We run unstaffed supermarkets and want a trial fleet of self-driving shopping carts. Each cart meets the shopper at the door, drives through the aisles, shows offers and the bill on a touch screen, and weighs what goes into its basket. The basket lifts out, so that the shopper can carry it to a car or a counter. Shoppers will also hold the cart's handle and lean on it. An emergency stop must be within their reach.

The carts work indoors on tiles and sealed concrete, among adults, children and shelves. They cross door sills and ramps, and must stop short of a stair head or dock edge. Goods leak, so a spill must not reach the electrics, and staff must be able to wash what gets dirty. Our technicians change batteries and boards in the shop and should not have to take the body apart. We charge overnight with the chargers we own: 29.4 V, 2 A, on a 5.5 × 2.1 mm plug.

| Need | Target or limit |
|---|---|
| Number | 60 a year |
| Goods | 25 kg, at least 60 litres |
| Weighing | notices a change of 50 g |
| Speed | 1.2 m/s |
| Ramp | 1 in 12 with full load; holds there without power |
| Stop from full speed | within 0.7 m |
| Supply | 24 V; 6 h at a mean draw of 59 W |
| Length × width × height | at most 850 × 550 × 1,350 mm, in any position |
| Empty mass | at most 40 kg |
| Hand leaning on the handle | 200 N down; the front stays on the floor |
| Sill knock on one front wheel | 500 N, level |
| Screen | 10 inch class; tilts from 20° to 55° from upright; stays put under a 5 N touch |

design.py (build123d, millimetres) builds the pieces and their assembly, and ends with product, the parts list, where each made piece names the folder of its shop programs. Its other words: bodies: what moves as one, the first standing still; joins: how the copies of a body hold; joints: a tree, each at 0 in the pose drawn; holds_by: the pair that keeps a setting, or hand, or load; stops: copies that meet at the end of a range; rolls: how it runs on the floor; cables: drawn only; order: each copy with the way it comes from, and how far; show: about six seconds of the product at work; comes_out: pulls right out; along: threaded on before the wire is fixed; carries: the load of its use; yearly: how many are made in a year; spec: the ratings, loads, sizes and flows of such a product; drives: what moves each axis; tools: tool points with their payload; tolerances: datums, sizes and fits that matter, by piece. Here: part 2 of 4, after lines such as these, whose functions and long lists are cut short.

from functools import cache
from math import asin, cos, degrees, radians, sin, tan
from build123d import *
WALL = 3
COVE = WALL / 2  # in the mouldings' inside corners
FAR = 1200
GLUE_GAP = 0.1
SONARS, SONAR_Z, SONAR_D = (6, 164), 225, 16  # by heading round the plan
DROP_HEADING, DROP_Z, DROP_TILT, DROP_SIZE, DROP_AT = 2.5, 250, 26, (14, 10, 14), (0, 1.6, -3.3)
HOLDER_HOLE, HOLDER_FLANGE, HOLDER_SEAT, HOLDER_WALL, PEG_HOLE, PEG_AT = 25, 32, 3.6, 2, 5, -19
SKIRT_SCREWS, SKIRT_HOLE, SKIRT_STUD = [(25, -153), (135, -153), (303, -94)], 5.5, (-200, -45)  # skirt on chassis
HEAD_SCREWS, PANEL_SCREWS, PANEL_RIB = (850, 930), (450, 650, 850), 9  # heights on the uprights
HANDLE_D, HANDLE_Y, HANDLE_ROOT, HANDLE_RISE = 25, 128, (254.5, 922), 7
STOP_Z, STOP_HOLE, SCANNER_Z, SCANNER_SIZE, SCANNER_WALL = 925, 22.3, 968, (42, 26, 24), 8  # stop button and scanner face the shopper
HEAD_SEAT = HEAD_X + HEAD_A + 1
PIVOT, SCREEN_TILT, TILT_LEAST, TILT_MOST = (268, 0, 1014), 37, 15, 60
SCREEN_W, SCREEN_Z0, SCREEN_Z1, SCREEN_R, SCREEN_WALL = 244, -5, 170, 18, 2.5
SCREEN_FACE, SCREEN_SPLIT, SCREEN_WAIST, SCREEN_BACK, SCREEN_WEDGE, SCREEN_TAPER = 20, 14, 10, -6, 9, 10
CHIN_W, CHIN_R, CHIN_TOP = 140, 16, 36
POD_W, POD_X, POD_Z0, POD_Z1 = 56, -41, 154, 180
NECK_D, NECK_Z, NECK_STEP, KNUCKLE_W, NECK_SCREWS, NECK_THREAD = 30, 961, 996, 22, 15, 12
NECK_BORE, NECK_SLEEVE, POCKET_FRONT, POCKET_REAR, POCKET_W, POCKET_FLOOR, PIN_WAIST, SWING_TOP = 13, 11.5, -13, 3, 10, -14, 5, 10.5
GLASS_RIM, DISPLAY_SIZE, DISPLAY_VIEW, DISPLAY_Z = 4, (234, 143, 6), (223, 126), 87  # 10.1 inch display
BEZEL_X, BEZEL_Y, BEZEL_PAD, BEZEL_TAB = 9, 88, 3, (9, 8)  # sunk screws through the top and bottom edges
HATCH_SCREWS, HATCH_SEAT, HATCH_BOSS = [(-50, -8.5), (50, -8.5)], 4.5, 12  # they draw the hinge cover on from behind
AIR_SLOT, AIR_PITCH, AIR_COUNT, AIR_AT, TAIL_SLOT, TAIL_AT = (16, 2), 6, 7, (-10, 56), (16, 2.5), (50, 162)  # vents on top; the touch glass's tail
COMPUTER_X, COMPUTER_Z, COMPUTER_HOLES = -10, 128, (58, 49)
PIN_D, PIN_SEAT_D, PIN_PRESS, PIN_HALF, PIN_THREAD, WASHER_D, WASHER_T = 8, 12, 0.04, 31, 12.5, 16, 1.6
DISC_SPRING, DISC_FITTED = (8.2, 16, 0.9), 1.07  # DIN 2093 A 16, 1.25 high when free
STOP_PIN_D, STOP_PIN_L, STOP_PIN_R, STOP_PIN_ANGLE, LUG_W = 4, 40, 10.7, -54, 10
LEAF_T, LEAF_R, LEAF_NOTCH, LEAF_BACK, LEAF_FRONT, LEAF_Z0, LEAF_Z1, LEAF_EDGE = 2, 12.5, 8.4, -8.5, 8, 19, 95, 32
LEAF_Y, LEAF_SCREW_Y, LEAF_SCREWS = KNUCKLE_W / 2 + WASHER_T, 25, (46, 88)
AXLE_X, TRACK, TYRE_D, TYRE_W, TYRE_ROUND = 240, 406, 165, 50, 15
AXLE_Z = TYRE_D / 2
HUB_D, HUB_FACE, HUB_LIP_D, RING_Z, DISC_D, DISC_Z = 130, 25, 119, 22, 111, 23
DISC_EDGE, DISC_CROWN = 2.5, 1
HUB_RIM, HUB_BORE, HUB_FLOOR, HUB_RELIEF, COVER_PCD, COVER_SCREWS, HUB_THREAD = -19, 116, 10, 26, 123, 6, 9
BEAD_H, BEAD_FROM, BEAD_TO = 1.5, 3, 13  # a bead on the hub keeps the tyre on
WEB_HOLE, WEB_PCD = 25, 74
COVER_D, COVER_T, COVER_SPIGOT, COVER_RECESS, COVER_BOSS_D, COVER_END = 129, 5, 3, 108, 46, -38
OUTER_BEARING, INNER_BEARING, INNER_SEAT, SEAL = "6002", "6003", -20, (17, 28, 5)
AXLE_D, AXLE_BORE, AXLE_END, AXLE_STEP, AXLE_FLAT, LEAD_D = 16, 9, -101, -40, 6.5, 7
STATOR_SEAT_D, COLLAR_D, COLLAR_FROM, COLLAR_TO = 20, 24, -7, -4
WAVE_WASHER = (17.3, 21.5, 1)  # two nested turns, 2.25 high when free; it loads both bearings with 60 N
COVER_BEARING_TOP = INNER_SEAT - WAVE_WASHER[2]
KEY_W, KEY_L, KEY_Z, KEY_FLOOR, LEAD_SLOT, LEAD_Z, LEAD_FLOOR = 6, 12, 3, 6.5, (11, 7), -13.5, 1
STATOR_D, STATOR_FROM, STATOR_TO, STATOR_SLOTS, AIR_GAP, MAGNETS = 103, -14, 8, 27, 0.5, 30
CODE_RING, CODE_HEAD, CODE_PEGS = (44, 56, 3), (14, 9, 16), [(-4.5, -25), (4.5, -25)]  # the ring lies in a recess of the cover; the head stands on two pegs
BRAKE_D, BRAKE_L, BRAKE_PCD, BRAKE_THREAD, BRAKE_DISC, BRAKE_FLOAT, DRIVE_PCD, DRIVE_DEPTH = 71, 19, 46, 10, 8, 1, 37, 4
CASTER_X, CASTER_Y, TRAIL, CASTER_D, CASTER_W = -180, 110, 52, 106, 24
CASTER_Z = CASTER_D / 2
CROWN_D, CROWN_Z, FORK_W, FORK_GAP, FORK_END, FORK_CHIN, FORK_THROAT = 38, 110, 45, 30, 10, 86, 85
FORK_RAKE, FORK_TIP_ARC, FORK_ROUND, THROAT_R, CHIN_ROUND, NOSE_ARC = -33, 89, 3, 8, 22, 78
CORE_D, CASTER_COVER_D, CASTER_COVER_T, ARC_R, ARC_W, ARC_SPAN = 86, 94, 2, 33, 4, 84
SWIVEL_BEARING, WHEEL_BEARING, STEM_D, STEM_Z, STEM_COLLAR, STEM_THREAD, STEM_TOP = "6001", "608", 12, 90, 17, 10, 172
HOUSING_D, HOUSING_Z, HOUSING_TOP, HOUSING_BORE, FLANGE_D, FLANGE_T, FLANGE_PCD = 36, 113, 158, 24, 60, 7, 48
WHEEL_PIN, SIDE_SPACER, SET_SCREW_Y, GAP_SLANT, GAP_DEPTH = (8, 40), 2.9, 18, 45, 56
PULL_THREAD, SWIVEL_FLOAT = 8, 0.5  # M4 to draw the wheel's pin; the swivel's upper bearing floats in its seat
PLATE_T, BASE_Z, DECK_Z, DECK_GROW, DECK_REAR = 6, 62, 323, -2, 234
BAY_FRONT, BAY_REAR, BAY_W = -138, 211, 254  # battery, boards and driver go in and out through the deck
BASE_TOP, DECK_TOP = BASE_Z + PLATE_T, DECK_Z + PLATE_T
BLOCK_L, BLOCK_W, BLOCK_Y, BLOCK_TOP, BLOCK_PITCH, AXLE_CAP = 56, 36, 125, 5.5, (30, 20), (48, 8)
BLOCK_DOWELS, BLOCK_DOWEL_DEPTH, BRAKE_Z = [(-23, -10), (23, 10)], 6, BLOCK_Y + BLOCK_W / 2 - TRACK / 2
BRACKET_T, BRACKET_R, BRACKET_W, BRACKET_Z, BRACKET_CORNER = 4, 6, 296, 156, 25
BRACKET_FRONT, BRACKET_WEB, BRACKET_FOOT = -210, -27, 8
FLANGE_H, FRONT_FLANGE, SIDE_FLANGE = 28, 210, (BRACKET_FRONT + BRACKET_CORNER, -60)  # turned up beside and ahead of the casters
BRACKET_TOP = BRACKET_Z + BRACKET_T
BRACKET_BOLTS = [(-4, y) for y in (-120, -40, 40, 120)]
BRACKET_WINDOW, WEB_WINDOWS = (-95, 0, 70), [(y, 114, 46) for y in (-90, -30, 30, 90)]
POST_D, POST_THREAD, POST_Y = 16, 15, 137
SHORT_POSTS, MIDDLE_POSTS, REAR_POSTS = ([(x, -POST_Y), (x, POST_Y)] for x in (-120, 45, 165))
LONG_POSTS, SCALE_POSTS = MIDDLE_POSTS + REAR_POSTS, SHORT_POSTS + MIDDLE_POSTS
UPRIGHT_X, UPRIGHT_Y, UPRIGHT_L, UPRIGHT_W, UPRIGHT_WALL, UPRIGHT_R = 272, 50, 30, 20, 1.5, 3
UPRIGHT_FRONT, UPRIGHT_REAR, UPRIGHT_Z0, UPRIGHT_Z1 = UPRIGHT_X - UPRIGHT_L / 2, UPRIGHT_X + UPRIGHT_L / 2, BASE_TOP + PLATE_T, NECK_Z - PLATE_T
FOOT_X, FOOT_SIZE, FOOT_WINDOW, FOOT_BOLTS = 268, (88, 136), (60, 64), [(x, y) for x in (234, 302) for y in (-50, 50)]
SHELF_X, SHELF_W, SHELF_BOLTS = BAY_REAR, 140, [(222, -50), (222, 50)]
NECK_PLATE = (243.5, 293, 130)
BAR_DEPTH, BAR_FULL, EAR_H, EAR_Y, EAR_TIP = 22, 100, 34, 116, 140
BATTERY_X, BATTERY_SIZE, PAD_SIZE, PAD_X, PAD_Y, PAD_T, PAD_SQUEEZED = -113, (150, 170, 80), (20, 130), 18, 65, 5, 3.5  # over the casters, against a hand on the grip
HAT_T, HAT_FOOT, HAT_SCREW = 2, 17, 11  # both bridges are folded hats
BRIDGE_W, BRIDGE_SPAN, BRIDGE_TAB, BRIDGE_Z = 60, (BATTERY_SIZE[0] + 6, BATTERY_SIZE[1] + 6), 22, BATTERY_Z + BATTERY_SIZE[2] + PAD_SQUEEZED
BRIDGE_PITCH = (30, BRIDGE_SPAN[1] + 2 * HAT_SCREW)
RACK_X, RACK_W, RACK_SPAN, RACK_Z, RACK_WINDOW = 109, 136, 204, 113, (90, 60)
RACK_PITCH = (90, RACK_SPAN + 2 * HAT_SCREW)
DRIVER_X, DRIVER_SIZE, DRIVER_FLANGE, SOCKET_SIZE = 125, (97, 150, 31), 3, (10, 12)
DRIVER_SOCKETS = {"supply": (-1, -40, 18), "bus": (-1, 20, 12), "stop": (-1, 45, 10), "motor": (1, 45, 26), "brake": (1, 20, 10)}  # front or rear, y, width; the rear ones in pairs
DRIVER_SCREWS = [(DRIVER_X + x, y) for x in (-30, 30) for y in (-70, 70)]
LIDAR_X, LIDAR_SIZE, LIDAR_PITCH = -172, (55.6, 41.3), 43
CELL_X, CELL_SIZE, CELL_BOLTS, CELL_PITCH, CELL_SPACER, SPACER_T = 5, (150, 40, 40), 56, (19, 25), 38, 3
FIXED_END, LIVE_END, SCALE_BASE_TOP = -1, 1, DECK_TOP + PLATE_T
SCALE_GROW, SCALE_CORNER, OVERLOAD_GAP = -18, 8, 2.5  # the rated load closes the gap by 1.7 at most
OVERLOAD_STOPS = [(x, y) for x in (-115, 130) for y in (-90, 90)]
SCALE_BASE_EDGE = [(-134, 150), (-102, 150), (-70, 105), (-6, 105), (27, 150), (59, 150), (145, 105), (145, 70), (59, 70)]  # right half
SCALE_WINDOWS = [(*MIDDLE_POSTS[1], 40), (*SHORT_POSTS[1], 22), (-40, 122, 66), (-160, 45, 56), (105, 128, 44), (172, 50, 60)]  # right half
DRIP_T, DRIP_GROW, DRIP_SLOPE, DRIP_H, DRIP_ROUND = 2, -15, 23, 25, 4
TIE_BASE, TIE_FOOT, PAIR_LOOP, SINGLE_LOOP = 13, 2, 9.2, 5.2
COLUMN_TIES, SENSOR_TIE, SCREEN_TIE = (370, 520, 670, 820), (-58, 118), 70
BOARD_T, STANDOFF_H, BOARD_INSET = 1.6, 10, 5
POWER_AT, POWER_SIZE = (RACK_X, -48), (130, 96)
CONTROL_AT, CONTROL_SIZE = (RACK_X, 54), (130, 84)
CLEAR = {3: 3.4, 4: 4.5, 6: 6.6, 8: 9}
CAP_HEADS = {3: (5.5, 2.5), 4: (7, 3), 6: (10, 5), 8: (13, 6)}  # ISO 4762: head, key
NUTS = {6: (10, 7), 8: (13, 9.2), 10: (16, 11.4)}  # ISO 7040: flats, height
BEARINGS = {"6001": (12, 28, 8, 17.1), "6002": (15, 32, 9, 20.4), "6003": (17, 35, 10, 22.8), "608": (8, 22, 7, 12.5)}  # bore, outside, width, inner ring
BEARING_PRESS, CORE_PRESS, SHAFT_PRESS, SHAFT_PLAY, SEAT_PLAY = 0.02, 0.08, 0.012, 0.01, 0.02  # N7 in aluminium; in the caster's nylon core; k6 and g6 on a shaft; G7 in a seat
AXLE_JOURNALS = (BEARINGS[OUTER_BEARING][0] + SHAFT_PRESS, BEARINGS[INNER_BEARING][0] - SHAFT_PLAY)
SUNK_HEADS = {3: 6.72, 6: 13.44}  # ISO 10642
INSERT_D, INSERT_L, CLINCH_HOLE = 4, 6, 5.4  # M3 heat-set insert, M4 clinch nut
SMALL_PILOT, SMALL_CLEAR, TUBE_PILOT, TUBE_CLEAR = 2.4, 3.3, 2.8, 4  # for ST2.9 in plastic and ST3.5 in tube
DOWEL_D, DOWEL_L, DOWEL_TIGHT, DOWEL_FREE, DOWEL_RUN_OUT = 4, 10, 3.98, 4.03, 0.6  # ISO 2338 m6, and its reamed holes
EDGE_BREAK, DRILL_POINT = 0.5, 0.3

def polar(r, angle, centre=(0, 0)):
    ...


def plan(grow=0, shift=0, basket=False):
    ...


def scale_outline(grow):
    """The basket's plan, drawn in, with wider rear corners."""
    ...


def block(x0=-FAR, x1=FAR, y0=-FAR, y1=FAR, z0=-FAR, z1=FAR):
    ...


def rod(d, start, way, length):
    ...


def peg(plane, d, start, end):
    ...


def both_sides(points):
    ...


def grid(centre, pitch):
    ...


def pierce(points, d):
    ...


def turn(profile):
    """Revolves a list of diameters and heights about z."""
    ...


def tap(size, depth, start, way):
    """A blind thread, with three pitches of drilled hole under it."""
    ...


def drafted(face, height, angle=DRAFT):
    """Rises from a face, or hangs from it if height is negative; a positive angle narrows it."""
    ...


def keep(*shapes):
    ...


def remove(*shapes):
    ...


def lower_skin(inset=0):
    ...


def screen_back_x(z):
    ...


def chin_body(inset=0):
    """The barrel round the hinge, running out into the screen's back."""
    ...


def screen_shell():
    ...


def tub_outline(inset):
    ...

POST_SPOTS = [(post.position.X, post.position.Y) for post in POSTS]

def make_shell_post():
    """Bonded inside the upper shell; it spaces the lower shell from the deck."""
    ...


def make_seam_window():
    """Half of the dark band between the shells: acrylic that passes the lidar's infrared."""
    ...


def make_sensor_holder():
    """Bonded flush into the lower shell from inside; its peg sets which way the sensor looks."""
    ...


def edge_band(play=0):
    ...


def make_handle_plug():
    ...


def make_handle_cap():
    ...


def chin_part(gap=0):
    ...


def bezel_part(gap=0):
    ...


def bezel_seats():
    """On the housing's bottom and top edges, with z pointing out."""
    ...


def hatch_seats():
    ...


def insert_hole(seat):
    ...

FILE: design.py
def make_hinge_cover():
    """It comes off to set the hinge's nuts."""
    with BuildPart() as cover:
        add(screen_shell())
        keep(chin_part())
        add([peg(seat, HATCH_BOSS, -CHIN_R, 0) & chin_body(1) for seat in hatch_seats()])
        remove(*[insert_hole(seat) for seat in hatch_seats()])
    return cover.part


def glass_outline(grow=0):
    with Locations((0, (SCREEN_Z0 + SCREEN_Z1) / 2)):
        RectangleRounded(SCREEN_W - 2 * (GLASS_RIM - grow), SCREEN_Z1 - SCREEN_Z0 - 2 * (GLASS_RIM - grow), SCREEN_R - GLASS_RIM + grow)


def make_screen_bezel():
    with BuildPart() as bezel:
        add(screen_shell())
        keep(bezel_part())
        width, depth = BEZEL_TAB
        for seat in (seat.offset(-BEZEL_PAD) for seat in bezel_seats()):
            add(seat.location * block(-width / 2, SCREEN_FACE - 2 - BEZEL_X, -width / 2, width / 2, -depth, 0))
            remove(insert_hole(seat))
        for seat in hatch_seats():
            add(peg(seat, HATCH_BOSS, 0, CHIN_R) & chin_body(1))
            remove(peg(seat, CLEAR[3], 0, HATCH_SEAT), peg(seat, CAP_HEADS[3][0] + 0.7, HATCH_SEAT, CHIN_R))
        with BuildSketch(Plane.YZ.offset(SCREEN_FACE)):
            glass_outline(0.5)
        extrude(amount=-1, mode=Mode.SUBTRACT)
        with BuildSketch(Plane.YZ.offset(SCREEN_FACE)):
            with Locations((0, DISPLAY_Z)):
                RectangleRounded(*DISPLAY_VIEW, 2)
            with Locations(TAIL_AT):
                SlotOverall(*TAIL_SLOT)
        extrude(amount=-SCREEN_WALL - 1, mode=Mode.SUBTRACT)
    return bezel.part


def leaf_outline():
    """The upright part of a hinge leaf, as far as the bend; the flanks of its notch are the screen's stops."""
    half_pin, pin = degrees(asin(STOP_PIN_D / 2 / STOP_PIN_R)), STOP_PIN_ANGLE
    with BuildSketch() as outline:
        Circle(LEAF_R)
        Polygon((LEAF_BACK, 0), (LEAF_FRONT - 2 * LEAF_T, 0), (LEAF_FRONT - 2 * LEAF_T, LEAF_Z1), (LEAF_BACK, LEAF_Z1), align=None)
        Polygon((0, 0), polar(30, pin - TILT_MOST - half_pin), polar(30, pin - TILT_LEAST + half_pin), align=None, mode=Mode.SUBTRACT)
        Circle(LEAF_NOTCH)
        Circle(PIN_D / 2 + 0.1, mode=Mode.SUBTRACT)
    return outline.face()


def folded(points, thickness, radius):
    """The section of a folded sheet, from the corners of its middle line."""
    with BuildSketch() as section:
        with BuildLine():
            FilletPolyline(*points, radius=radius + thickness / 2)
        trace(line_width=thickness)
    return section.sketch


@cache
def make_hinge_leaf_left():
    middle = (LEAF_FRONT - LEAF_T / 2, -LEAF_Y - LEAF_T / 2)
    with BuildPart() as leaf:
        extrude(Plane.XZ.offset(LEAF_Y) * leaf_outline(), amount=LEAF_T, dir=(0, -1, 0))
        extrude(Pos(0, 0, LEAF_Z0) * folded([(0, middle[1]), middle, (middle[0], -LEAF_EDGE)], LEAF_T, LEAF_T), amount=LEAF_Z1 - LEAF_Z0, dir=(0, 0, 1))
        remove(*[rod(SMALL_CLEAR, (0, -LEAF_SCREW_Y, z), (1, 0, 0), 20) for z in LEAF_SCREWS])
    return leaf.part


def make_hinge_leaf_right():
    with BuildPart() as leaf:
        add(make_hinge_leaf_left())
        mirror(about=Plane.XZ, mode=Mode.REPLACE)
    return leaf.part


def make_keyed_washer():
    """Its fork sits on the stop pin, so that the screen's turning never reaches the nut."""
    with BuildPart() as washer:
        with BuildSketch():
            Rectangle(LEAF_R, LUG_W, align=(Align.MIN, Align.CENTER))
            Circle(LEAF_R, mode=Mode.INTERSECT)
            Circle(WASHER_D / 2)
            Circle(PIN_D / 2 + 0.1, mode=Mode.SUBTRACT)
            SlotCenterPoint((LEAF_R, 0), (STOP_PIN_R - 0.2, 0), STOP_PIN_D + 0.3, mode=Mode.SUBTRACT)
        extrude(amount=LEAF_T)
    return washer.part


def neck_pocket():
    with BuildSketch() as pocket, Locations(((POCKET_FRONT + POCKET_REAR) / 2, 0)):
        SlotOverall(POCKET_REAR - POCKET_FRONT, POCKET_W)
    return pocket.face()


def make_neck():
    foot, step, r = NECK_Z - PIVOT[2], NECK_STEP - PIVOT[2], NECK_D / 2
    with BuildPart() as neck:
        turn([(0, POCKET_FLOOR + DRILL_POINT * NECK_BORE), (NECK_BORE, POCKET_FLOOR), (NECK_BORE, foot), (NECK_D - 1, foot), (NECK_D, foot + EDGE_BREAK), (NECK_D, 0), (0, 0)])
        Sphere(r, arc_size1=0, align=None)
        remove(block(y0=KNUCKLE_W / 2, z0=step), block(y1=-KNUCKLE_W / 2, z0=step))
        extrude(Pos(0, 0, POCKET_FLOOR) * neck_pocket(), amount=NECK_D, dir=(0, 0, 1), mode=Mode.SUBTRACT)
        x, z = polar(STOP_PIN_R, STOP_PIN_ANGLE)
        remove(rod(PIN_SEAT_D, (0, -r, 0), (0, 1, 0), 2 * r), rod(DOWEL_TIGHT, (x, -r, z), (0, 1, 0), 2 * r))
        for x, y in grid((0, 0), (NECK_SCREWS, NECK_SCREWS)):
            tap(4, NECK_THREAD, (x, y, foot), (0, 0, 1))
    return neck.part


def hinge_pin_profile():
    """From the seat to one end."""
    seat, shoulder = PIN_SEAT_D + PIN_PRESS, KNUCKLE_W / 2 - 0.2
    return [(seat, shoulder - EDGE_BREAK), (seat - 1, shoulder), (PIN_D, shoulder), (PIN_D, PIN_HALF - 1), (PIN_D - 2, PIN_HALF)]


def make_hinge_pin():
    seat = PIN_SEAT_D + PIN_PRESS
    half = [(PIN_WAIST, POCKET_W / 2), (seat - 1, POCKET_W / 2), (seat, POCKET_W / 2 + EDGE_BREAK), *hinge_pin_profile()]
    with BuildPart() as pin:
        turn([(0, -PIN_HALF), *[(d, -z) for d, z in reversed(half)], *half, (0, PIN_HALF)])
    return pin.part


# ======== Drive wheel ========

def bearing_seat(name, press=BEARING_PRESS):
    _, outside, width, _ = BEARINGS[name]
    return outside - press, width


def bead(d):
    return [(d, BEAD_FROM), (d + 2 * BEAD_H, BEAD_FROM + BEAD_H), (d + 2 * BEAD_H, BEAD_TO - BEAD_H), (d, BEAD_TO)]


def hub_profile():
    """Outside from the rim to the face, and inside from the rim to the face."""
    seat, width = bearing_seat(OUTER_BEARING)
    e, bottom = EDGE_BREAK, HUB_FLOOR + width
    outside = [(HUB_D - 1, HUB_RIM), (HUB_D, HUB_RIM + e), *bead(HUB_D), (HUB_D, RING_Z - e), (HUB_D - 1, RING_Z), (HUB_LIP_D, RING_Z), (HUB_LIP_D, HUB_FACE - e), (HUB_LIP_D - 1, HUB_FACE)]
    inside = [(HUB_BORE + 1, HUB_RIM), (HUB_BORE, HUB_RIM + e), (HUB_BORE, HUB_FLOOR), (seat + 1, HUB_FLOOR), (seat, HUB_FLOOR + e), (seat, bottom), (HUB_RELIEF, bottom),
              (HUB_RELIEF, DISC_Z), (DISC_D + 0.2, DISC_Z), (DISC_D + 0.2, HUB_FACE)]
    return outside, inside


def cover_screws(circle=COVER_PCD):
    return [polar(circle / 2, k * 360 / COVER_SCREWS) for k in range(COVER_SCREWS)]


def across(pitch):
    return [(-pitch / 2, 0), (pitch / 2, 0)]


def dowel_hole(start, way, depth):
    """It runs on past the dowel's end."""
    remove(rod(DOWEL_TIGHT, start, way, depth + DOWEL_RUN_OUT))


def make_hub():
    outside, inside = hub_profile()
    with BuildPart() as hub:
        turn(outside + inside[::-1])
        for x, y in cover_screws():
            tap(3, HUB_THREAD, (x, y, HUB_RIM), (0, 0, 1))
        remove(*[rod(WEB_HOLE, (x, y, HUB_FLOOR), (0, 0, 1), DISC_Z - HUB_FLOOR) for x, y in cover_screws(WEB_PCD)])  # the bonded disc shuts them
    return hub.part


def hub_cover_profile():
    """Outside and inside, from the motor's side to the seal's."""
    seat, width = bearing_seat(INNER_BEARING)
    e, top, back, spigot = EDGE_BREAK, HUB_RIM + COVER_SPIGOT, HUB_RIM - COVER_T, HUB_BORE - 0.04
    outside = [(spigot - 1, top), (spigot, top - e), (spigot, HUB_RIM), (COVER_D, HUB_RIM), (COVER_D, back + e), (COVER_D - 1, back),
               (COVER_BOSS_D + 6, back), (COVER_BOSS_D, back - 3), (COVER_BOSS_D, COVER_END + 1), (COVER_BOSS_D - 2, COVER_END)]
    pilot = CODE_RING[1] + 0.05
    inside = [(COVER_RECESS, top), (COVER_RECESS, HUB_RIM), (pilot, HUB_RIM), (pilot, INNER_SEAT), (seat + 1, INNER_SEAT), (seat, INNER_SEAT - e), (seat, COVER_BEARING_TOP - width),
              (SEAL[1], COVER_BEARING_TOP - width), (SEAL[1], COVER_END + e), (SEAL[1] + 1, COVER_END)]
    return outside, inside


def make_hub_cover():
    outside, inside = hub_cover_profile()
    with BuildPart() as cover:
        turn(outside + inside[::-1])
        remove(*[rod(CLEAR[3], (x, y, HUB_RIM), (0, 0, -1), COVER_T) for x, y in cover_screws()])
        for x, y in across(DRIVE_PCD):
            dowel_hole((x, y, COVER_END), (0, 0, 1), DRIVE_DEPTH)
    return cover.part


def axle_profile():
    """From the clamped end to the outer bearing. That one is pressed on, with a sleeve through the open hub; the cover's bearing slides."""
    outer, inner = AXLE_JOURNALS
    e, shank, seat, tip = EDGE_BREAK, AXLE_D - 0.03, STATOR_SEAT_D - 0.04, HUB_FLOOR + BEARINGS[OUTER_BEARING][2] + 0.5
    return [(shank - 2, AXLE_END), (shank, AXLE_END + 1), (shank, AXLE_STEP - 1.5), (inner, AXLE_STEP), (inner, INNER_SEAT), (STATOR_SEAT_D, INNER_SEAT), (STATOR_SEAT_D, COLLAR_FROM),
            (COLLAR_D, COLLAR_FROM), (COLLAR_D, COLLAR_TO), (seat, COLLAR_TO), (seat, HUB_FLOOR - e), (seat - 1, HUB_FLOOR), (outer, HUB_FLOOR), (outer, tip - e), (outer - 1, tip)]


def axle_flat():
    middle = BLOCK_Y - TRACK / 2
    return middle - BLOCK_W / 2 - 0.1, middle + BLOCK_W / 2 + 0.1


def make_axle():
    outside = axle_profile()
    with BuildPart() as axle:
        turn([(AXLE_BORE, AXLE_END), *outside, (AXLE_BORE, outside[-1][1])])
        remove(block(y0=AXLE_FLAT, z0=axle_flat()[0], z1=axle_flat()[1]))
        for floor, z, slot in ((KEY_FLOOR, KEY_Z, (KEY_L, KEY_W)), (LEAD_FLOOR, LEAD_Z, LEAD_SLOT)):
            with BuildSketch(Plane.XZ.offset(-floor)), Locations((0, z)):
                SlotOverall(*slot, rotation=90)
            extrude(amount=-COLLAR_D, mode=Mode.SUBTRACT)
    return axle.part


def wheel_disc_profile():
    return [(DISC_D - 1, 0), (DISC_D, EDGE_BREAK), (DISC_D, DISC_EDGE - EDGE_BREAK), (DISC_D - 1, DISC_EDGE), (0, DISC_EDGE + DISC_CROWN)]


def make_wheel_disc():
    with BuildPart() as disc:
        turn([(0, 0), *wheel_disc_profile()])
    return disc.part


def make_wheel_ring():
    with BuildPart() as ring:
        with BuildSketch():
            Circle(HUB_D / 2 - 1)
            Circle(HUB_LIP_D / 2 + GLUE_GAP, mode=Mode.SUBTRACT)
        extrude(amount=HUB_FACE - RING_Z)
    return ring.part


def block_screws(x=0, y=0):
    """The cap's four screws, and the two that hold the block on the base plate."""
    return grid((x, y), BLOCK_PITCH), [(x - BLOCK_PITCH[0] / 2, y), (x + BLOCK_PITCH[0] / 2, y)]


def make_axle_block():
    with BuildPart() as seat:
        add(block(-BLOCK_L / 2, BLOCK_L / 2, -BLOCK_W / 2, BLOCK_W / 2, BASE_TOP - AXLE_Z, BLOCK_TOP))
        remove(rod(AXLE_D, (0, -BLOCK_W, 0), (0, 1, 0), 2 * BLOCK_W))
        remove(*[rod(6, (x, y, BLOCK_TOP), (0, 0, -1), 30) for x, y in sum(block_screws(), [])])
        remove(*[rod(CLEAR[4], (x, -BLOCK_W, z), (0, 1, 0), 2 * BLOCK_W) for x, z in across(BRAKE_PCD)])
        for x, y in BLOCK_DOWELS:
            dowel_hole((x, y, BASE_TOP - AXLE_Z), (0, 0, 1), BLOCK_DOWEL_DEPTH)
    return seat.part


def make_axle_cap():
    with BuildPart() as cap:
        with BuildSketch():
            RectangleRounded(AXLE_CAP[0], BLOCK_W, 2)
            pierce(block_screws()[0], CLEAR[6])
        extrude(amount=AXLE_CAP[1])
    return cap.part


# ======== Caster ========

def fork_side():
    r, axle = CROWN_D / 2, (TRAIL, CASTER_Z)
    under, tip, over = (polar(FORK_END, FORK_RAKE + k * FORK_TIP_ARC, axle) for k in (-1, 0, 1))
    with BuildSketch() as side:
        with BuildLine():
            Polyline(over, (r, FORK_THROAT), (r, CROWN_Z), (-r, CROWN_Z), (-r, FORK_CHIN), under)
            ThreePointArc(under, tip, over)
        make_face()
        fillet(side.vertices().sort_by_distance((r, FORK_THROAT, 0))[0], THROAT_R)
        fillet(side.vertices().sort_by_distance((-r, FORK_CHIN, 0))[0], CHIN_ROUND)
    return side.face()


def fork_nose():
    """In plan: the radius of the nose, where it ends, and where the flank meets the leg."""
    r = CROWN_D / 2 - 0.1
    return r, polar(r, 180 - NOSE_ARC), (CROWN_D / 2, FORK_W / 2 + 0.5)


def set_screw_seat():
    (x, z), (out_x, out_z) = polar(FORK_END, FORK_RAKE, (TRAIL, CASTER_Z)), polar(1, FORK_RAKE)
    return Plane((x, SET_SCREW_Y, z), x_dir=(0, 1, 0), z_dir=(out_x, 0, out_z))


def make_caster_fork():
    r, end, flank = fork_nose()
    with BuildPart() as fork:
        extrude(Plane.XZ * fork_side(), amount=FORK_W / 2, both=True)
        fillet([e for f in fork.faces().filter_by(Axis.Y) for e in f.edges() if e.center().Z < CROWN_Z - 1], FORK_ROUND)
        with BuildSketch():  # round at the nose, widening to the legs
            with BuildLine():
                Polyline(end, flank, (FAR, FORK_W), (FAR, 0))
                RadiusArc((-r, 0), end, r)
                mirror(about=Plane.XZ)
            make_face()
        extrude(amount=FAR, mode=Mode.INTERSECT)
        remove(Location((TRAIL, 0, CASTER_Z), (0, -GAP_SLANT, 0)) * block(y0=-FORK_GAP / 2, y1=FORK_GAP / 2, z1=GAP_DEPTH))
        remove(rod(STEM_D, (0, 0, STEM_Z - 0.5), (0, 0, 1), 30))
        remove(rod(WHEEL_PIN[0], (TRAIL, -WHEEL_PIN[1] / 2 - 0.5, CASTER_Z), (0, 1, 0), FORK_W))  # the pin goes in from the far leg
        remove(peg(set_screw_seat(), 3, -FORK_END, 1))
    return fork.part


def caster_stem_profile():
    tight, shoulder = STEM_D + 0.06, HOUSING_TOP - 0.5
    return [(tight - 2, STEM_Z), (tight, STEM_Z + 1), (tight, CROWN_Z), (STEM_COLLAR, CROWN_Z), (STEM_COLLAR, HOUSING_Z), (STEM_D, HOUSING_Z), (STEM_D, shoulder - EDGE_BREAK),
            (STEM_D - 1, shoulder), (STEM_THREAD - 2.2, shoulder), (STEM_THREAD - 2.2, shoulder + 3), (STEM_THREAD, shoulder + 3), (STEM_THREAD, STEM_TOP - 1), (STEM_THREAD - 2, STEM_TOP)]


def make_caster_stem():
    with BuildPart() as stem:
        turn([(0, STEM_Z), *caster_stem_profile(), (0, STEM_TOP)])
    return stem.part


def swivel_housing_profile():
    seat, width = bearing_seat(SWIVEL_BEARING)
    free, _ = bearing_seat(SWIVEL_BEARING, -SEAT_PLAY)
    e, flange, low, high = EDGE_BREAK, BRACKET_Z - FLANGE_T, HOUSING_Z + width, HOUSING_TOP - width - SWIVEL_FLOAT
    outside = [(HOUSING_D - 1, HOUSING_Z), (HOUSING_D, HOUSING_Z + e), (HOUSING_D, flange - 2), (HOUSING_D + 4, flange), (FLANGE_D - 1, flange), (FLANGE_D, flange + e),
               (FLANGE_D, BRACKET_Z - e), (FLANGE_D - 1, BRACKET_Z), (HOUSING_D, BRACKET_Z), (HOUSING_D, HOUSING_TOP - e), (HOUSING_D - 1, HOUSING_TOP)]
    inside = [(seat + 1, HOUSING_Z), (seat, HOUSING_Z + e), (seat, low), (HOUSING_BORE, low), (HOUSING_BORE, high), (free, high), (free, HOUSING_TOP - e), (free + 1, HOUSING_TOP)]
    return outside, inside


def flange_screws(centre=(0, 0)):
    return [polar(FLANGE_PCD / 2, 45 + 90 * k, centre) for k in range(4)]


def make_swivel_housing():
    outside, inside = swivel_housing_profile()
    with BuildPart() as housing:
        turn(outside + inside[::-1])
        remove(*[rod(4, (x, y, BRACKET_Z), (0, 0, -1), FLANGE_T + 0.5) for x, y in flange_screws()])
    return housing.part


def sleeve(bore, d, length):
    return turned([(bore, 0), (d, 0), (d, length), (bore, length)])


SWIVEL_SPACER = (STEM_D + 0.3, 16, HOUSING_TOP - HOUSING_Z - 2 * BEARINGS[SWIVEL_BEARING][2])
WHEEL_SPACER = (WHEEL_PIN[0] + 0.2, 12, SIDE_SPACER)
MIDDLE_SPACER = (*WHEEL_SPACER[:2], CASTER_W - 2 * BEARINGS[WHEEL_BEARING][2])


def make_swivel_spacer():
    return sleeve(*SWIVEL_SPACER)


def make_wheel_spacer():
    return sleeve(*WHEEL_SPACER)


def make_middle_spacer():
    return sleeve(*MIDDLE_SPACER)


def caster_pin_profile():
    """From the pulling thread to the tip, which picks up the spacers."""
    d, length = WHEEL_PIN[0] - SHAFT_PLAY - 0.01, WHEEL_PIN[1]
    return [(d - 1, 0), (d, EDGE_BREAK), (d, length - EDGE_BREAK), (d - 1, length)]


def make_caster_pin():
    with BuildPart() as pin:
        turn([(0, 0), *caster_pin_profile(), (0, WHEEL_PIN[1])])
        tap(4, PULL_THREAD, (0, 0, 0), (0, 0, 1))
    return pin.part


def cover_arcs(grow=0):
    for start in (45 - ARC_SPAN / 2, 225 - ARC_SPAN / 2):
        arc = Edge.make_circle(ARC_R, start_angle=start, end_angle=start + ARC_SPAN)
        SlotArc(arc, ARC_W + 2 * grow, mode=Mode.SUBTRACT if grow else Mode.ADD)


def make_caster_core():
    """The wheel's core; its curved ribs key the side covers and show through them."""
    seat, width = bearing_seat(WHEEL_BEARING, CORE_PRESS)
    half, web, bore = CASTER_W / 2, 4, MIDDLE_SPACER[1] + 0.8
    with BuildPart() as core:
        face = [(bore, half - width - 1), (seat - 4, half - width - 1), (seat - 4, half - width), (seat, half - width), (seat, half - EDGE_BREAK), (seat + 1, half), (seat + 10, half),
                (seat + 14, web), (2 * ARC_R - 12, web), (2 * ARC_R - 8, half), (CORE_D, half)]
        turn(face + [(d, -z) for d, z in reversed(face)])
        with BuildSketch():
            cover_arcs()
        extrude(amount=half + CASTER_COVER_T - 0.3, both=True)
    return core.part


def make_caster_cover():
    with BuildPart() as cover:
        with BuildSketch():
            Circle(CASTER_COVER_D / 2)
            Circle(WHEEL_SPACER[1] / 2 + 0.4, mode=Mode.SUBTRACT)
            cover_arcs(0.2)
        extrude(amount=CASTER_COVER_T)
    return cover.part


# ======== Chassis ========

def cell_bolts(end):
    return grid((CELL_X + end * CELL_BOLTS, 0), CELL_PITCH)


def board_holes(centre, size):
    return grid(centre, (size[0] - 2 * BOARD_INSET, size[1] - 2 * BOARD_INSET))


BASE_BLOCK_BOLTS = both_sides(block_screws(AXLE_X, -BLOCK_Y)[1])
BASE_DOWELS = [(AXLE_X + x, side * BLOCK_Y + y) for side in (-1, 1) for x, y in BLOCK_DOWELS]
BRIDGE_SCREWS, RACK_SCREWS = grid((BATTERY_X, 0), BRIDGE_PITCH), grid((RACK_X, 0), RACK_PITCH)
BASE_TAPPED = both_sides(SKIRT_SCREWS) + RACK_SCREWS + DRIVER_SCREWS
LIDAR_SCREWS = grid((LIDAR_X, 0), (LIDAR_PITCH, LIDAR_PITCH))
STANDOFFS = board_holes(POWER_AT, POWER_SIZE) + board_holes(CONTROL_AT, CONTROL_SIZE)
CASTERS = both_sides([(CASTER_X, -CASTER_Y)])


def make_base_plate():
    with BuildPart() as plate:
        extrude(tub_outline(WALL + COVE + 0.5), amount=PLATE_T, dir=(0, 0, 1))
        with BuildSketch():
            with Locations(*BASE_TAPPED):
                Circle(4 / 2)
            with Locations(*BRACKET_BOLTS, *LONG_POSTS, *FOOT_BOLTS, *BASE_BLOCK_BOLTS):
                Circle(CLEAR[6] / 2)
            with Locations(*BASE_DOWELS):
                Circle(DOWEL_FREE / 2)
            with Locations(*both_sides([(AXLE_X, TRACK / 2)])):  # room for the brakes
                RectangleRounded(BRAKE_D, 2 * (0.5 - BRAKE_Z), 2)
        extrude(amount=PLATE_T, mode=Mode.SUBTRACT)
    return plate.part


def bracket_top():
    """The raised part of the caster bracket, as far as its bends."""
    with BuildSketch() as top:
        with Locations((BRACKET_FRONT, 0)):
            Rectangle(BRACKET_WEB - BRACKET_R - BRACKET_FRONT, BRACKET_W, align=(Align.MIN, Align.CENTER))
        fillet(top.vertices().group_by(Axis.X)[0], BRACKET_CORNER)
        pierce(CASTERS, HOUSING_D + 0.4)
        pierce([spot for caster in CASTERS for spot in flange_screws(caster)], CLEAR[4])
        pierce(SHORT_POSTS, CLEAR[6])
        pierce(BRIDGE_SCREWS, CLINCH_HOLE)
        pierce(both_sides([SKIRT_STUD]), TUBE_CLEAR)
        pierce([BRACKET_WINDOW[:2]], BRACKET_WINDOW[2])
    return top.face()


def make_caster_bracket():
    t, web, level = BRACKET_T, BRACKET_WEB + BRACKET_T / 2, BRACKET_Z + BRACKET_T / 2
    line = [(BRACKET_WEB - BRACKET_R - 1, level), (web, level), (web, BASE_TOP + t / 2), (BRACKET_FOOT, BASE_TOP + t / 2)]

    def flange(edge, way):
        out = edge + way * (BRACKET_R + t / 2)
        return folded([(edge - way, level), (out, level), (out, BRACKET_Z + FLANGE_H)], t, BRACKET_R)

    with BuildPart() as bracket:
        extrude(Pos(0, 0, BRACKET_Z) * bracket_top(), amount=t, dir=(0, 0, 1))
        extrude(Plane.XZ * folded(line, t, BRACKET_R), amount=BRACKET_W / 2, both=True)
        extrude(Plane.XZ * flange(BRACKET_FRONT, -1), amount=FRONT_FLANGE / 2, both=True)
        for side in (-1, 1):
            extrude(Plane.YZ.offset(SIDE_FLANGE[0]) * flange(side * BRACKET_W / 2, side), amount=SIDE_FLANGE[1] - SIDE_FLANGE[0], dir=(1, 0, 0))
        remove(*[rod(CLEAR[6], (x, y, BASE_TOP), (0, 0, 1), t) for x, y in BRACKET_BOLTS], *[rod(d, (BRACKET_WEB, y, z), (1, 0, 0), t) for y, z, d in WEB_WINDOWS])
    return bracket.part


def hat(x, width, span, floor, height, screws):
    """A bridge across the cart, on two screwed feet."""
    t = HAT_T
    half = [(span / 2, height + t / 2), (span / 2, floor + t / 2), (span / 2 + HAT_FOOT, floor + t / 2)]
    extrude(Plane.YZ.offset(x) * folded([(-y, z) for y, z in reversed(half)] + half, t, t), amount=width / 2, both=True)
    remove(*[rod(CLEAR[4], (x, y, floor), (0, 0, 1), t) for x, y in screws])


def make_battery_bridge():
    """Its tabs hold the battery fore and aft."""
    half = [(BRIDGE_SPAN[0] / 2, BRIDGE_Z + HAT_T / 2), (BRIDGE_SPAN[0] / 2, BRIDGE_Z - BRIDGE_TAB)]
    with BuildPart() as bridge:
        hat(BATTERY_X, BRIDGE_W, BRIDGE_SPAN[1], BRACKET_TOP, BRIDGE_Z, BRIDGE_SCREWS)
        line = [(BATTERY_X - x, z) for x, z in reversed(half)] + [(BATTERY_X + x, z) for x, z in half]
        extrude(Plane.XZ * folded(line, HAT_T, HAT_T), amount=BRIDGE_W / 2, both=True)
    return bridge.part


def rack_windows():
    with BuildSketch() as windows, Locations(POWER_AT, CONTROL_AT):
        RectangleRounded(*RACK_WINDOW, 8)
    return windows.sketch


def make_board_bridge():
    """It carries both boards over the servo driver."""
    with BuildPart() as bridge:
        hat(RACK_X, RACK_W, RACK_SPAN, BASE_TOP, RACK_Z, RACK_SCREWS)
        extrude(Pos(0, 0, RACK_Z) * rack_windows(), amount=HAT_T, dir=(0, 0, 1), mode=Mode.SUBTRACT)
        remove(*[rod(4.2, (x, y, RACK_Z), (0, 0, 1), HAT_T) for x, y in STANDOFFS])
    return bridge.part


def make_battery_pad():
    with BuildPart() as pad:
        with BuildSketch():
            RectangleRounded(*PAD_SIZE, 5)
        extrude(amount=PAD_T)
    return pad.part


def post_profile(length):
    return [(POST_D - 1, 0), (POST_D, EDGE_BREAK), (POST_D, length - EDGE_BREAK), (POST_D - 1, length)]


def post(length):
    with BuildPart() as pillar:
        turn([(0, 0), *post_profile(length), (0, length)])
        tap(6, POST_THREAD, (0, 0, 0), (0, 0, 1))
        tap(6, POST_THREAD, (0, 0, length), (0, 0, -1))
    return pillar.part


def make_long_post():
    return post(DECK_Z - BASE_TOP)


def make_short_post():
    return post(DECK_Z - BRACKET_TOP)


def make_deck():
    """A frame round the service bay."""
    with BuildPart() as deck:
        with BuildSketch():
            add(plan(DECK_GROW))
            with Locations((DECK_REAR, 0)):
                Rectangle(FAR, FAR, align=(Align.MIN, Align.CENTER), mode=Mode.SUBTRACT)
            with Locations((BAY_FRONT, 0)):
                RectangleRounded(BAY_REAR - BAY_FRONT, BAY_W, 15, align=(Align.MIN, Align.CENTER), mode=Mode.SUBTRACT)
            pierce(LONG_POSTS + SHORT_POSTS + SHELF_BOLTS, CLEAR[6])
            pierce(LIDAR_SCREWS, CLEAR[3])
            pierce(POST_SPOTS, CLEAR[4])
        extrude(amount=PLATE_T)
    return deck.part


def make_scale_base():
    """It spans the bay, and lifts off with the whole scale."""
    with BuildPart() as base:
        with BuildSketch() as outline:
            Polygon(*[(x, -y) for x, y in SCALE_BASE_EDGE], *SCALE_BASE_EDGE[::-1], align=None)
            fillet(outline.vertices(), 8)
            pierce(SCALE_POSTS + cell_bolts(FIXED_END), CLEAR[6])
            pierce(OVERLOAD_STOPS, 6)
        extrude(amount=PLATE_T)
    return base.part


def make_cell_spacer():
    with BuildPart() as spacer:
        with BuildSketch():
            RectangleRounded(CELL_SPACER, CELL_SIZE[1] + 4, 3)
            pierce(grid((0, 0), CELL_PITCH), CLEAR[6])
        extrude(amount=SPACER_T)
    return spacer.part

def make_weighing_deck():
    with BuildPart() as deck:
        with BuildSketch():
            add(scale_outline(SCALE_GROW))
            for x, y, d in both_sides(SCALE_WINDOWS):
                pierce([(x, y)], d)
        extrude(amount=PLATE_T)
        with Locations(*[(x, y, PLATE_T) for x, y in cell_bolts(LIVE_END)]):
            CounterSinkHole(CLEAR[6] / 2, SUNK_HEADS[6] / 2, counter_sink_angle=90)
    return deck.part


def drip_body(inset, height=DRIP_H):
    """The drip cover, solid; inset gives the room inside it."""
    grow = DRIP_GROW + inset * (tan(radians(DRIP_SLOPE)) - 1 / cos(radians(DRIP_SLOPE)))
    with BuildPart() as body:
        add(drafted(Pos(0, 0, DRIP_T - inset) * scale_outline(grow), inset - height, -DRIP_SLOPE))
        fillet(body.faces().sort_by(Axis.Z)[-1].edges(), DRIP_ROUND - inset)
    return body.solid()


def make_drip_cover():
    """A closed roof over the scale and the bay; it lifts off to be washed."""
    with BuildPart() as cover:
        add(drip_body(0))
        remove(drip_body(DRIP_T))
    return cover.part


# ---- Column frame, welded

def upright_holes():
    """Pilot holes in the front wall and in the rear wall, by height above the foot."""
    return [z - UPRIGHT_Z0 for z in PANEL_SCREWS], [z - UPRIGHT_Z0 for z in HEAD_SCREWS]


def make_upright():
    with BuildPart() as tube:
        with BuildSketch():
            RectangleRounded(UPRIGHT_L, UPRIGHT_W, UPRIGHT_R)
            RectangleRounded(UPRIGHT_L - 2 * UPRIGHT_WALL, UPRIGHT_W - 2 * UPRIGHT_WALL, UPRIGHT_R - UPRIGHT_WALL, mode=Mode.SUBTRACT)
        extrude(amount=UPRIGHT_Z1 - UPRIGHT_Z0)
        for way, heights in zip((-1, 1), upright_holes()):
            remove(*[rod(TUBE_PILOT, (0, 0, z), (way, 0, 0), UPRIGHT_L) for z in heights])
    return tube.part


def make_column_foot():
    with BuildPart() as foot:
        with BuildSketch():
            with Locations((FOOT_X, 0)):
                RectangleRounded(*FOOT_SIZE, 14)
                RectangleRounded(*FOOT_WINDOW, 10, mode=Mode.SUBTRACT)
            pierce(FOOT_BOLTS, 6)
        extrude(amount=PLATE_T)
    return foot.part


def make_column_shelf():
    with BuildPart() as shelf:
        with BuildSketch() as outline:
            with Locations((SHELF_X, 0)):
                Rectangle(UPRIGHT_FRONT - SHELF_X, SHELF_W, align=(Align.MIN, Align.CENTER))
            fillet(outline.vertices(), 5)
            pierce(SHELF_BOLTS, 6)
        extrude(amount=PLATE_T)
    return shelf.part


def make_neck_plate():
    front, rear, width = NECK_PLATE
    with BuildPart() as plate:
        with BuildSketch() as outline:
            with Locations((front + 1, 0)):
                Rectangle(rear - front - 1, width, align=(Align.MIN, Align.CENTER))
            fillet(outline.vertices(), 6)
            with Locations((HEAD_SEAT - SCANNER_SIZE[2] - 2, 0)):  # room for the barcode reader
                RectangleRounded(FAR, SCANNER_SIZE[0] + 6, 2, align=(Align.MIN, Align.CENTER), mode=Mode.SUBTRACT)
            pierce(grid(PIVOT[:2], (NECK_SCREWS, NECK_SCREWS)), CLEAR[4])
            pierce([PIVOT[:2]], NECK_BORE + 0.2)
        extrude(amount=PLATE_T)
    return plate.part


def make_handle_bar():
    """The cross bar whose ears carry the handle."""
    top = (UPRIGHT_Z1 - HANDLE_ROOT[1]) / cos(radians(HANDLE_RISE))
    with BuildPart() as bar:
        with BuildSketch():
            half = [(NECK_PLATE[2] / 2, top), (EAR_Y, EAR_H / 2), (EAR_TIP - EAR_H / 2, EAR_H / 2), (EAR_TIP - EAR_H / 2, -EAR_H / 2), (EAR_Y, -EAR_H / 2), (BAR_FULL, -BAR_DEPTH)]
            Polygon(*half[::-1], *[(-x, y) for x, y in half], align=None)
            with Locations((EAR_H / 2 - EAR_TIP, 0), (EAR_TIP - EAR_H / 2, 0)):
                Circle(EAR_H / 2)
            pierce([(-HANDLE_Y, 0), (HANDLE_Y, 0)], CLEAR[8])
        extrude(amount=PLATE_T)
    return bar.part


def board(size):
    with BuildPart() as card:
        with BuildSketch():
            RectangleRounded(*size, 3)
            pierce(board_holes((0, 0), size), 3.2)
        extrude(amount=BOARD_T)
    return card.part


def make_power_board():
    return board(POWER_SIZE)


def make_controller_board():
    return board(CONTROL_SIZE)


# ======== Bought parts ========

def cap_screw(d, length):
    head, key = CAP_HEADS[d]
    with BuildPart() as screw:
        turn([(0, -length), (d, -length), (d, 0), (head, 0), (head, d), (0, d)])
        with BuildSketch(Plane.XY.offset(d)):
            RegularPolygon(key / 2, 6, major_radius=False)
        extrude(amount=-0.55 * d, mode=Mode.SUBTRACT)
    return screw.part


def sunk_screw(d, length):
    head = SUNK_HEADS[d]
    with BuildPart() as screw:
        turn([(0, -length), (d, -length), (d, (d - head) / 2), (head, 0), (0, 0)])
        with BuildSketch():
            RegularPolygon(d / 3, 6, major_radius=False)
        extrude(amount=-0.4 * d, mode=Mode.SUBTRACT)
    return screw.part


def tapping_screw(d, length):
    with BuildPart() as screw:
        turn([(0, -length), (0.2 * d, -length), (d, 0.8 * d - length), (d, 0), (1.9 * d, 0), (1.9 * d, 0.48 * d), (1.25 * d, 0.83 * d), (0, 0.83 * d)])
    return screw.part


def nut(bore, flats, height):
    with BuildPart() as hexagon:
        with BuildSketch():
            RegularPolygon(flats / 2, 6, major_radius=False)
            Circle(bore / 2, mode=Mode.SUBTRACT)
        extrude(amount=height)
        turn_off = [(flats, 0), (2 * flats, 0), (2 * flats, flats / 2)]
        with BuildSketch(Plane.XZ):
            Polygon(*[(d / 2, z) for d, z in turn_off], align=None)
        revolve(axis=Axis.Z, mode=Mode.SUBTRACT)
    return hexagon.part


def turned(profile):
    with BuildPart() as part:
        turn(profile)
    return part.part


def spindle(profile):
    return turned([(0, profile[0][1]), *profile, (0, profile[-1][1])])


def make_disc_spring():
    bore, d, thickness = DISC_SPRING
    return turned([(bore, 0), (d, DISC_FITTED - thickness), (d, DISC_FITTED), (bore, thickness)])


def cable_tie(loop):
    """Drawn tight, on its adhesive mount; the cables run along x."""
    with BuildPart() as tie:
        add([case(TIE_BASE, TIE_BASE, TIE_FOOT, 2), rod(loop + 2.4, (-1.8, 0, TIE_FOOT + loop / 2), (1, 0, 0), 3.6)])
        remove(rod(loop - 0.1, (-1.8, 0, TIE_FOOT + loop / 2), (1, 0, 0), 3.6))
    return tie.part


def bearing_rings(name):
    bore, outside, width, inner = BEARINGS[name]
    return sleeve(bore, inner, width), sleeve(inner + 0.6, outside, width)


def tyre(bore, d, width, shoulder, groove=()):
    with BuildPart() as solid:
        turn([(bore, -width / 2), (d, -width / 2), (d, width / 2), (bore, width / 2), *reversed(groove)])
        fillet([e for e in solid.edges().filter_by(GeomType.CIRCLE) if e.radius > d / 2 - 1], shoulder)
    return solid.part


def make_stator():
    """Wound laminations on a dished carrier."""
    with BuildPart() as stator:
        turn([(STATOR_SEAT_D, COLLAR_TO), (34, COLLAR_TO), (34, 0), (62, 0), (62, STATOR_FROM), (STATOR_D, STATOR_FROM), (STATOR_D, STATOR_TO), (62, STATOR_TO), (62, 4), (34, 4),
              (34, HUB_FLOOR - 1), (STATOR_SEAT_D, HUB_FLOOR - 1)])
        with BuildSketch(Plane.XY.offset(STATOR_FROM)), PolarLocations(STATOR_D / 2, STATOR_SLOTS):
            Rectangle(24, 2.5)
        extrude(amount=STATOR_TO - STATOR_FROM, mode=Mode.SUBTRACT)
        remove(block(-KEY_W / 2, KEY_W / 2, 0, KEY_FLOOR + KEY_W + 0.3), *[rod(2.05, (x, y, 0), (0, 0, 1), 4) for x, y in CODE_PEGS])
    return stator.part


def make_encoder_head():
    with BuildPart() as head:
        add([Pos(0, CODE_PEGS[0][1], -CODE_HEAD[2]) * case(*CODE_HEAD), *[rod(2, (x, y, 0), (0, 0, 1), 3) for x, y in CODE_PEGS]])
    return head.part


def make_brake_body():
    """Coil, springs and armature; the axle centres it."""
    top, floor, recess = BRAKE_Z + BRAKE_L, COVER_END - BRAKE_DISC - 2 * BRAKE_FLOAT, COVER_BOSS_D + 1
    with BuildPart() as body:
        turn([(AXLE_D + 0.1, BRAKE_Z), (BRAKE_D, BRAKE_Z), (BRAKE_D, top), (recess, top), (recess, floor), (AXLE_D + 0.1, floor)])
        remove(*[rod(4, (x, y, BRAKE_Z), (0, 0, 1), BRAKE_THREAD) for x, y in across(BRAKE_PCD)])
    return body.part


def make_brake_disc():
    """The hub of the friction disc, which floats on the drive pins."""
    with BuildPart() as disc:
        with BuildSketch(Plane.XY.offset(COVER_END - BRAKE_FLOAT)):
            Circle(COVER_BOSS_D / 2)
            pierce([(0, 0)], SEAL[1])
            pierce(across(DRIVE_PCD), DOWEL_D + 0.1)
        extrude(amount=-BRAKE_DISC)
    return disc.part


def make_rotor():
    """Magnets in a steel ring."""
    bore = STATOR_D + 2 * AIR_GAP
    with BuildPart() as rotor:
        turn([(bore, STATOR_FROM), (HUB_BORE - 0.1, STATOR_FROM), (HUB_BORE - 0.1, HUB_FLOOR - 1), (HUB_BORE - 2, HUB_FLOOR), (bore, HUB_FLOOR)])
        with BuildSketch(Plane.XY.offset(STATOR_FROM)), PolarLocations(bore / 2, MAGNETS):
            Rectangle(5, 1)
        extrude(amount=HUB_FLOOR - STATOR_FROM, mode=Mode.SUBTRACT)
    return rotor.part


def make_key():
    with BuildPart() as key:
        with BuildSketch(Plane.XZ):
            SlotOverall(KEY_L, KEY_W, rotation=90)
        extrude(amount=-KEY_W)
    return key.part


def make_slot_grommet():
    with BuildPart() as grommet:
        with BuildSketch(Plane.XZ):
            SlotOverall(*(size - 0.1 for size in LEAD_SLOT), rotation=90)
            SlotOverall(*(size - 1.4 for size in LEAD_SLOT), rotation=90, mode=Mode.SUBTRACT)
        extrude(amount=AXLE_BORE / 2 - STATOR_SEAT_D / 2)
    return grommet.part


def make_cable_bush():
    with BuildPart() as bush:
        turn([(LEAD_D + 0.4, 1), (AXLE_BORE + 3, 1), (AXLE_BORE + 3, 0), (AXLE_BORE - 0.1, 0), (AXLE_BORE - 0.1, -6), (LEAD_D + 0.4, -6)])
    return bush.part


def switching_edge(reach):
    with BuildPart() as edge:
        add(edge_band() & reach)
        remove(lower_skin())
    return edge.part


def make_drop_sensor():
    """Its window is z = 0; its rear flange stops on the holder."""
    w, h, depth = DROP_SIZE
    with BuildPart() as sensor:
        add([Pos(0, 0, -depth) * case(w, h, depth), Pos(0, 0, -depth - 2) * case(w + 2 * HOLDER_WALL, h + 2 * HOLDER_WALL, 2, 1)])
    return sensor.part


def case(x, y, z, corner=0):
    """A plain housing that stands on z = 0."""
    with BuildPart() as box:
        Box(x, y, z, align=(Align.CENTER, Align.CENTER, Align.MIN))
        if corner:
            fillet(box.edges().filter_by(Axis.Z), corner)
    return box.part


def driver_socket(name, side=1):
    """The middle of a socket's mouth."""
    end, y, _ = DRIVER_SOCKETS[name]
    return DRIVER_X + end * (DRIVER_SIZE[0] / 2 + SOCKET_SIZE[0]), side * y, AXLE_Z


def make_driver():
    length, width, height = DRIVER_SIZE
    with BuildPart() as driver:
        add([case(length, width, DRIVER_FLANGE, 3), case(length, width - 24, height)])
        with Locations((0, 0, height)), GridLocations(0, 10, 1, 11):
            Box(length, 5, 12, mode=Mode.SUBTRACT)
        for name, (end, _, wide) in DRIVER_SOCKETS.items():
            for x, y, z in (driver_socket(name, side) for side in {1, -end}):
                with Locations((x - DRIVER_X - end * SOCKET_SIZE[0] / 2, y, z - BASE_TOP)):
                    Box(SOCKET_SIZE[0], wide, SOCKET_SIZE[1])
        remove(*[rod(CLEAR[4], (x - DRIVER_X, y, 0), (0, 0, 1), DRIVER_FLANGE) for x, y in DRIVER_SCREWS])
    return driver.part


def make_load_cell():
    length, width, height = CELL_SIZE
    with BuildPart() as cell:
        add(case(length, width, height))
        with BuildSketch(Plane.XZ), Locations((0, height / 2)):
            Rectangle(36, 14)
            with GridLocations(36, 0, 2, 1):
                Circle(15)
        extrude(amount=width, both=True, mode=Mode.SUBTRACT)
        remove(*[rod(6, (x - CELL_X, y, 0), (0, 0, 1), height) for x, y in cell_bolts(FIXED_END) + cell_bolts(LIVE_END)])
    return cell.part


def make_lidar():
    """Hangs by its base, so that its beam lies in the seam."""
    side, height = LIDAR_SIZE
    with BuildPart() as lidar:
        add(Pos(0, 0, -23) * case(side, side, 23, 6))
        turn([(0, -23), (46, -23), (44, -height), (0, -height)])
        remove(*[rod(3, (x - LIDAR_X, y, 0), (0, 0, -1), 8) for x, y in LIDAR_SCREWS])
    return lidar.part


def make_computer():
    with BuildPart() as computer:
        add([block(0, BOARD_T, -42.5, 42.5, -28, 28), block(0, 14, -24, 24, -28, 24)])
        remove(*[rod(SMALL_CLEAR, (0, y, z), (1, 0, 0), BOARD_T) for y, z in grid((0, 0), COMPUTER_HOLES)])
    return computer.part


def make_screen_glass():
    with BuildPart() as glass:
        with BuildSketch(Plane.YZ):
            glass_outline()
        extrude(amount=1)
    return glass.part


def flanged(w, h, depth, rim):
    """A module that goes into a panel from outside; the panel's face is z = 0."""
    with BuildPart() as module:
        add([case(w + 2 * rim, h + 2 * rim, 1.5, rim), Pos(0, 0, -depth) * case(w, h, depth)])
    return module.part


def make_barcode_reader():
    """A sprung arm on each side catches behind the head's wall."""
    w, h, depth = SCANNER_SIZE
    with BuildPart() as reader:
        add(flanged(w, h, depth, 3))
        with BuildSketch(Plane.XZ):
            Polygon((w / 2, -SCANNER_WALL), (w / 2, -SCANNER_WALL - 4), (w / 2 + 0.7, -SCANNER_WALL), align=None)
            mirror(about=Plane.YZ)
        extrude(amount=h / 2, both=True)
        for side in (-1, 1):
            x0, x1, x2 = (side * (w / 2 - inset) for inset in (0, 1.2, 2.4))
            remove(block(*sorted((x1, x2)), z0=2 - depth, z1=-4), block(*sorted((x0, x2)), z0=-5, z1=-4))
    return reader.part


def make_charging_socket():
    with BuildPart() as socket:
        turn([(0, -13), (6.5, -13), (6.5, -8), (8, -8), (8, 0), (10, 0), (10, 2), (5.7, 2), (5.7, -9), (2, -9), (2, 1), (0, 1)])
    return socket.part


# ======== Places ========

UP, DOWN, FORE, AFT, LEFT, RIGHT = (0, 0, 1), (0, 0, -1), (-1, 0, 0), (1, 0, 0), (0, -1, 0), (0, 1, 0)
SIDES = (-1, 1)
SCREEN = Location(PIVOT, (0, -SCREEN_TILT, 0))
WHEELS = [Plane((AXLE_X, side * TRACK / 2, AXLE_Z), x_dir=(-side, 0, 0), z_dir=(0, side, 0)).location for side in SIDES]
SWIVELS = [Pos(x, y, 0) for x, y in CASTERS]
ROLLERS = [swivel * Location((TRAIL, 0, CASTER_Z), (90, 0, 0)) for swivel in SWIVELS]
CAMERA_AT = (POD_X, 0, (POD_Z0 + POD_Z1) / 2 - 2)
FLIP = Rot(180, 0, 0)


def facing(point, way):
    return Plane(point, x_dir=(0, 1, 0) if way[0] else (1, 0, 0), z_dir=way).location


def heads(spots, z, way=UP):
    """Places for upright screws and nuts, with the head toward way."""
    return [facing((x, y, z), way) for x, y in spots]


def on_uprights(heights, x, way):
    return [facing((x, side * UPRIGHT_Y, z), way) for z in heights for side in SIDES]


def on_hinge(y):
    return [facing((PIVOT[0], side * y, PIVOT[2]), (0, side, 0)) for side in SIDES]


def column_tie(side, z):
    return Plane((UPRIGHT_X, side * (UPRIGHT_Y - UPRIGHT_W / 2), z), x_dir=UP, z_dir=(0, -side, 0))


def screen_tie():
    """On the inside of the screen's back."""
    sine, cosine = sin(radians(SCREEN_WEDGE)), cos(radians(SCREEN_WEDGE))
    return Plane((screen_back_x(SCREEN_TIE) + SCREEN_WALL, 0, SCREEN_TIE), x_dir=(-sine, 0, cosine), z_dir=(cosine, 0, sine))


def in_screen(x, spots):
    return [SCREEN * facing((x, y, z), AFT) for y, z in spots]


if __name__ == "__main__":
    m3x6, m3x10, m3x12, m4x8, m4x10, m4x16, m4x45 = cap_screw(3, 6), cap_screw(3, 10), cap_screw(3, 12), cap_screw(4, 8), cap_screw(4, 10), cap_screw(4, 16), cap_screw(4, 45)
    m6x12, m6x16, m6x20, m6x25, m8x25 = cap_screw(6, 12), cap_screw(6, 16), cap_screw(6, 20), cap_screw(6, 25), cap_screw(8, 25)
    sunk3, sunk6, st29, st35, set_screw = sunk_screw(3, 8), sunk_screw(6, 25), tapping_screw(2.9, 9.5), tapping_screw(3.5, 13), spindle([(3, -6), (3, 0)])
    insert, clinch_nut = turned([(3, 0), (3, -INSERT_L), (INSERT_D, -INSERT_L), (INSERT_D, 0)]), turned([(4, -0.9), (CLINCH_HOLE, -0.9), (CLINCH_HOLE, 0), (7.9, 0), (7.9, 2), (4, 2)])
    washer, keyed_washer, disc_spring, pair_tie, single_tie = sleeve(8.4, WASHER_D, WASHER_T), make_keyed_washer(), make_disc_spring(), cable_tie(PAIR_LOOP), cable_tie(SINGLE_LOOP)
    nut6, nut8, nut10, plain_nut6 = nut(6, *NUTS[6]), nut(8, *NUTS[8]), nut(10, *NUTS[10]), nut(6, 10, 5.2)
    outer_in, outer_out = bearing_rings(OUTER_BEARING)
    inner_in, inner_out = bearing_rings(INNER_BEARING)
    swivel_in, swivel_out = bearing_rings(SWIVEL_BEARING)
    roller_in, roller_out = bearing_rings(WHEEL_BEARING)
    axle, hub, hub_cover, stator, rotor, key = make_axle(), make_hub(), make_hub_cover(), make_stator(), make_rotor(), make_key()
    disc, ring, drive_tyre, seal = make_wheel_disc(), make_wheel_ring(), tyre(HUB_D + 0.1, TYRE_D, TYRE_W, TYRE_ROUND, bead(HUB_D + 0.1)), sleeve(*SEAL)
    code_ring, code_head, axle_block, axle_cap = sleeve(*CODE_RING), make_encoder_head(), make_axle_block(), make_axle_cap()
    brake_body, brake_disc, wave_washer, dowel = make_brake_body(), make_brake_disc(), sleeve(*WAVE_WASHER), spindle([(DOWEL_D, 0), (DOWEL_D, DOWEL_L)])
    fork, stem, housing, core, caster_cover = make_caster_fork(), make_caster_stem(), make_swivel_housing(), make_caster_core(), make_caster_cover()
    swivel_spacer, wheel_spacer, caster_tyre = make_swivel_spacer(), make_wheel_spacer(), tyre(CORE_D + 0.1, CASTER_D, CASTER_W, 5)
    wheel_pin, middle_spacer, handle_plug = make_caster_pin(), make_middle_spacer(), make_handle_plug()
    long_post, short_post, upright, pad, cell_spacer = make_long_post(), make_short_post(), make_upright(), make_battery_pad(), make_cell_spacer()
    window, handle_cap, standoff = make_seam_window(), make_handle_cap(), sleeve(3, 4.2, STANDOFF_H)
    shell_post, st35_long, sonar_nut, small_wave = make_shell_post(), tapping_screw(3.5, 50), nut(SONAR_D, 19, 3), sleeve(4.3, 9, 0.5)
    slot_grommet, bush = make_slot_grommet(), make_cable_bush()
    sonar = spindle([(SONAR_D, -20), (SONAR_D, 0), (SONAR_D + 4, 0), (SONAR_D + 3, 1)])
    drop_sensor, holder = make_drop_sensor(), make_sensor_holder()
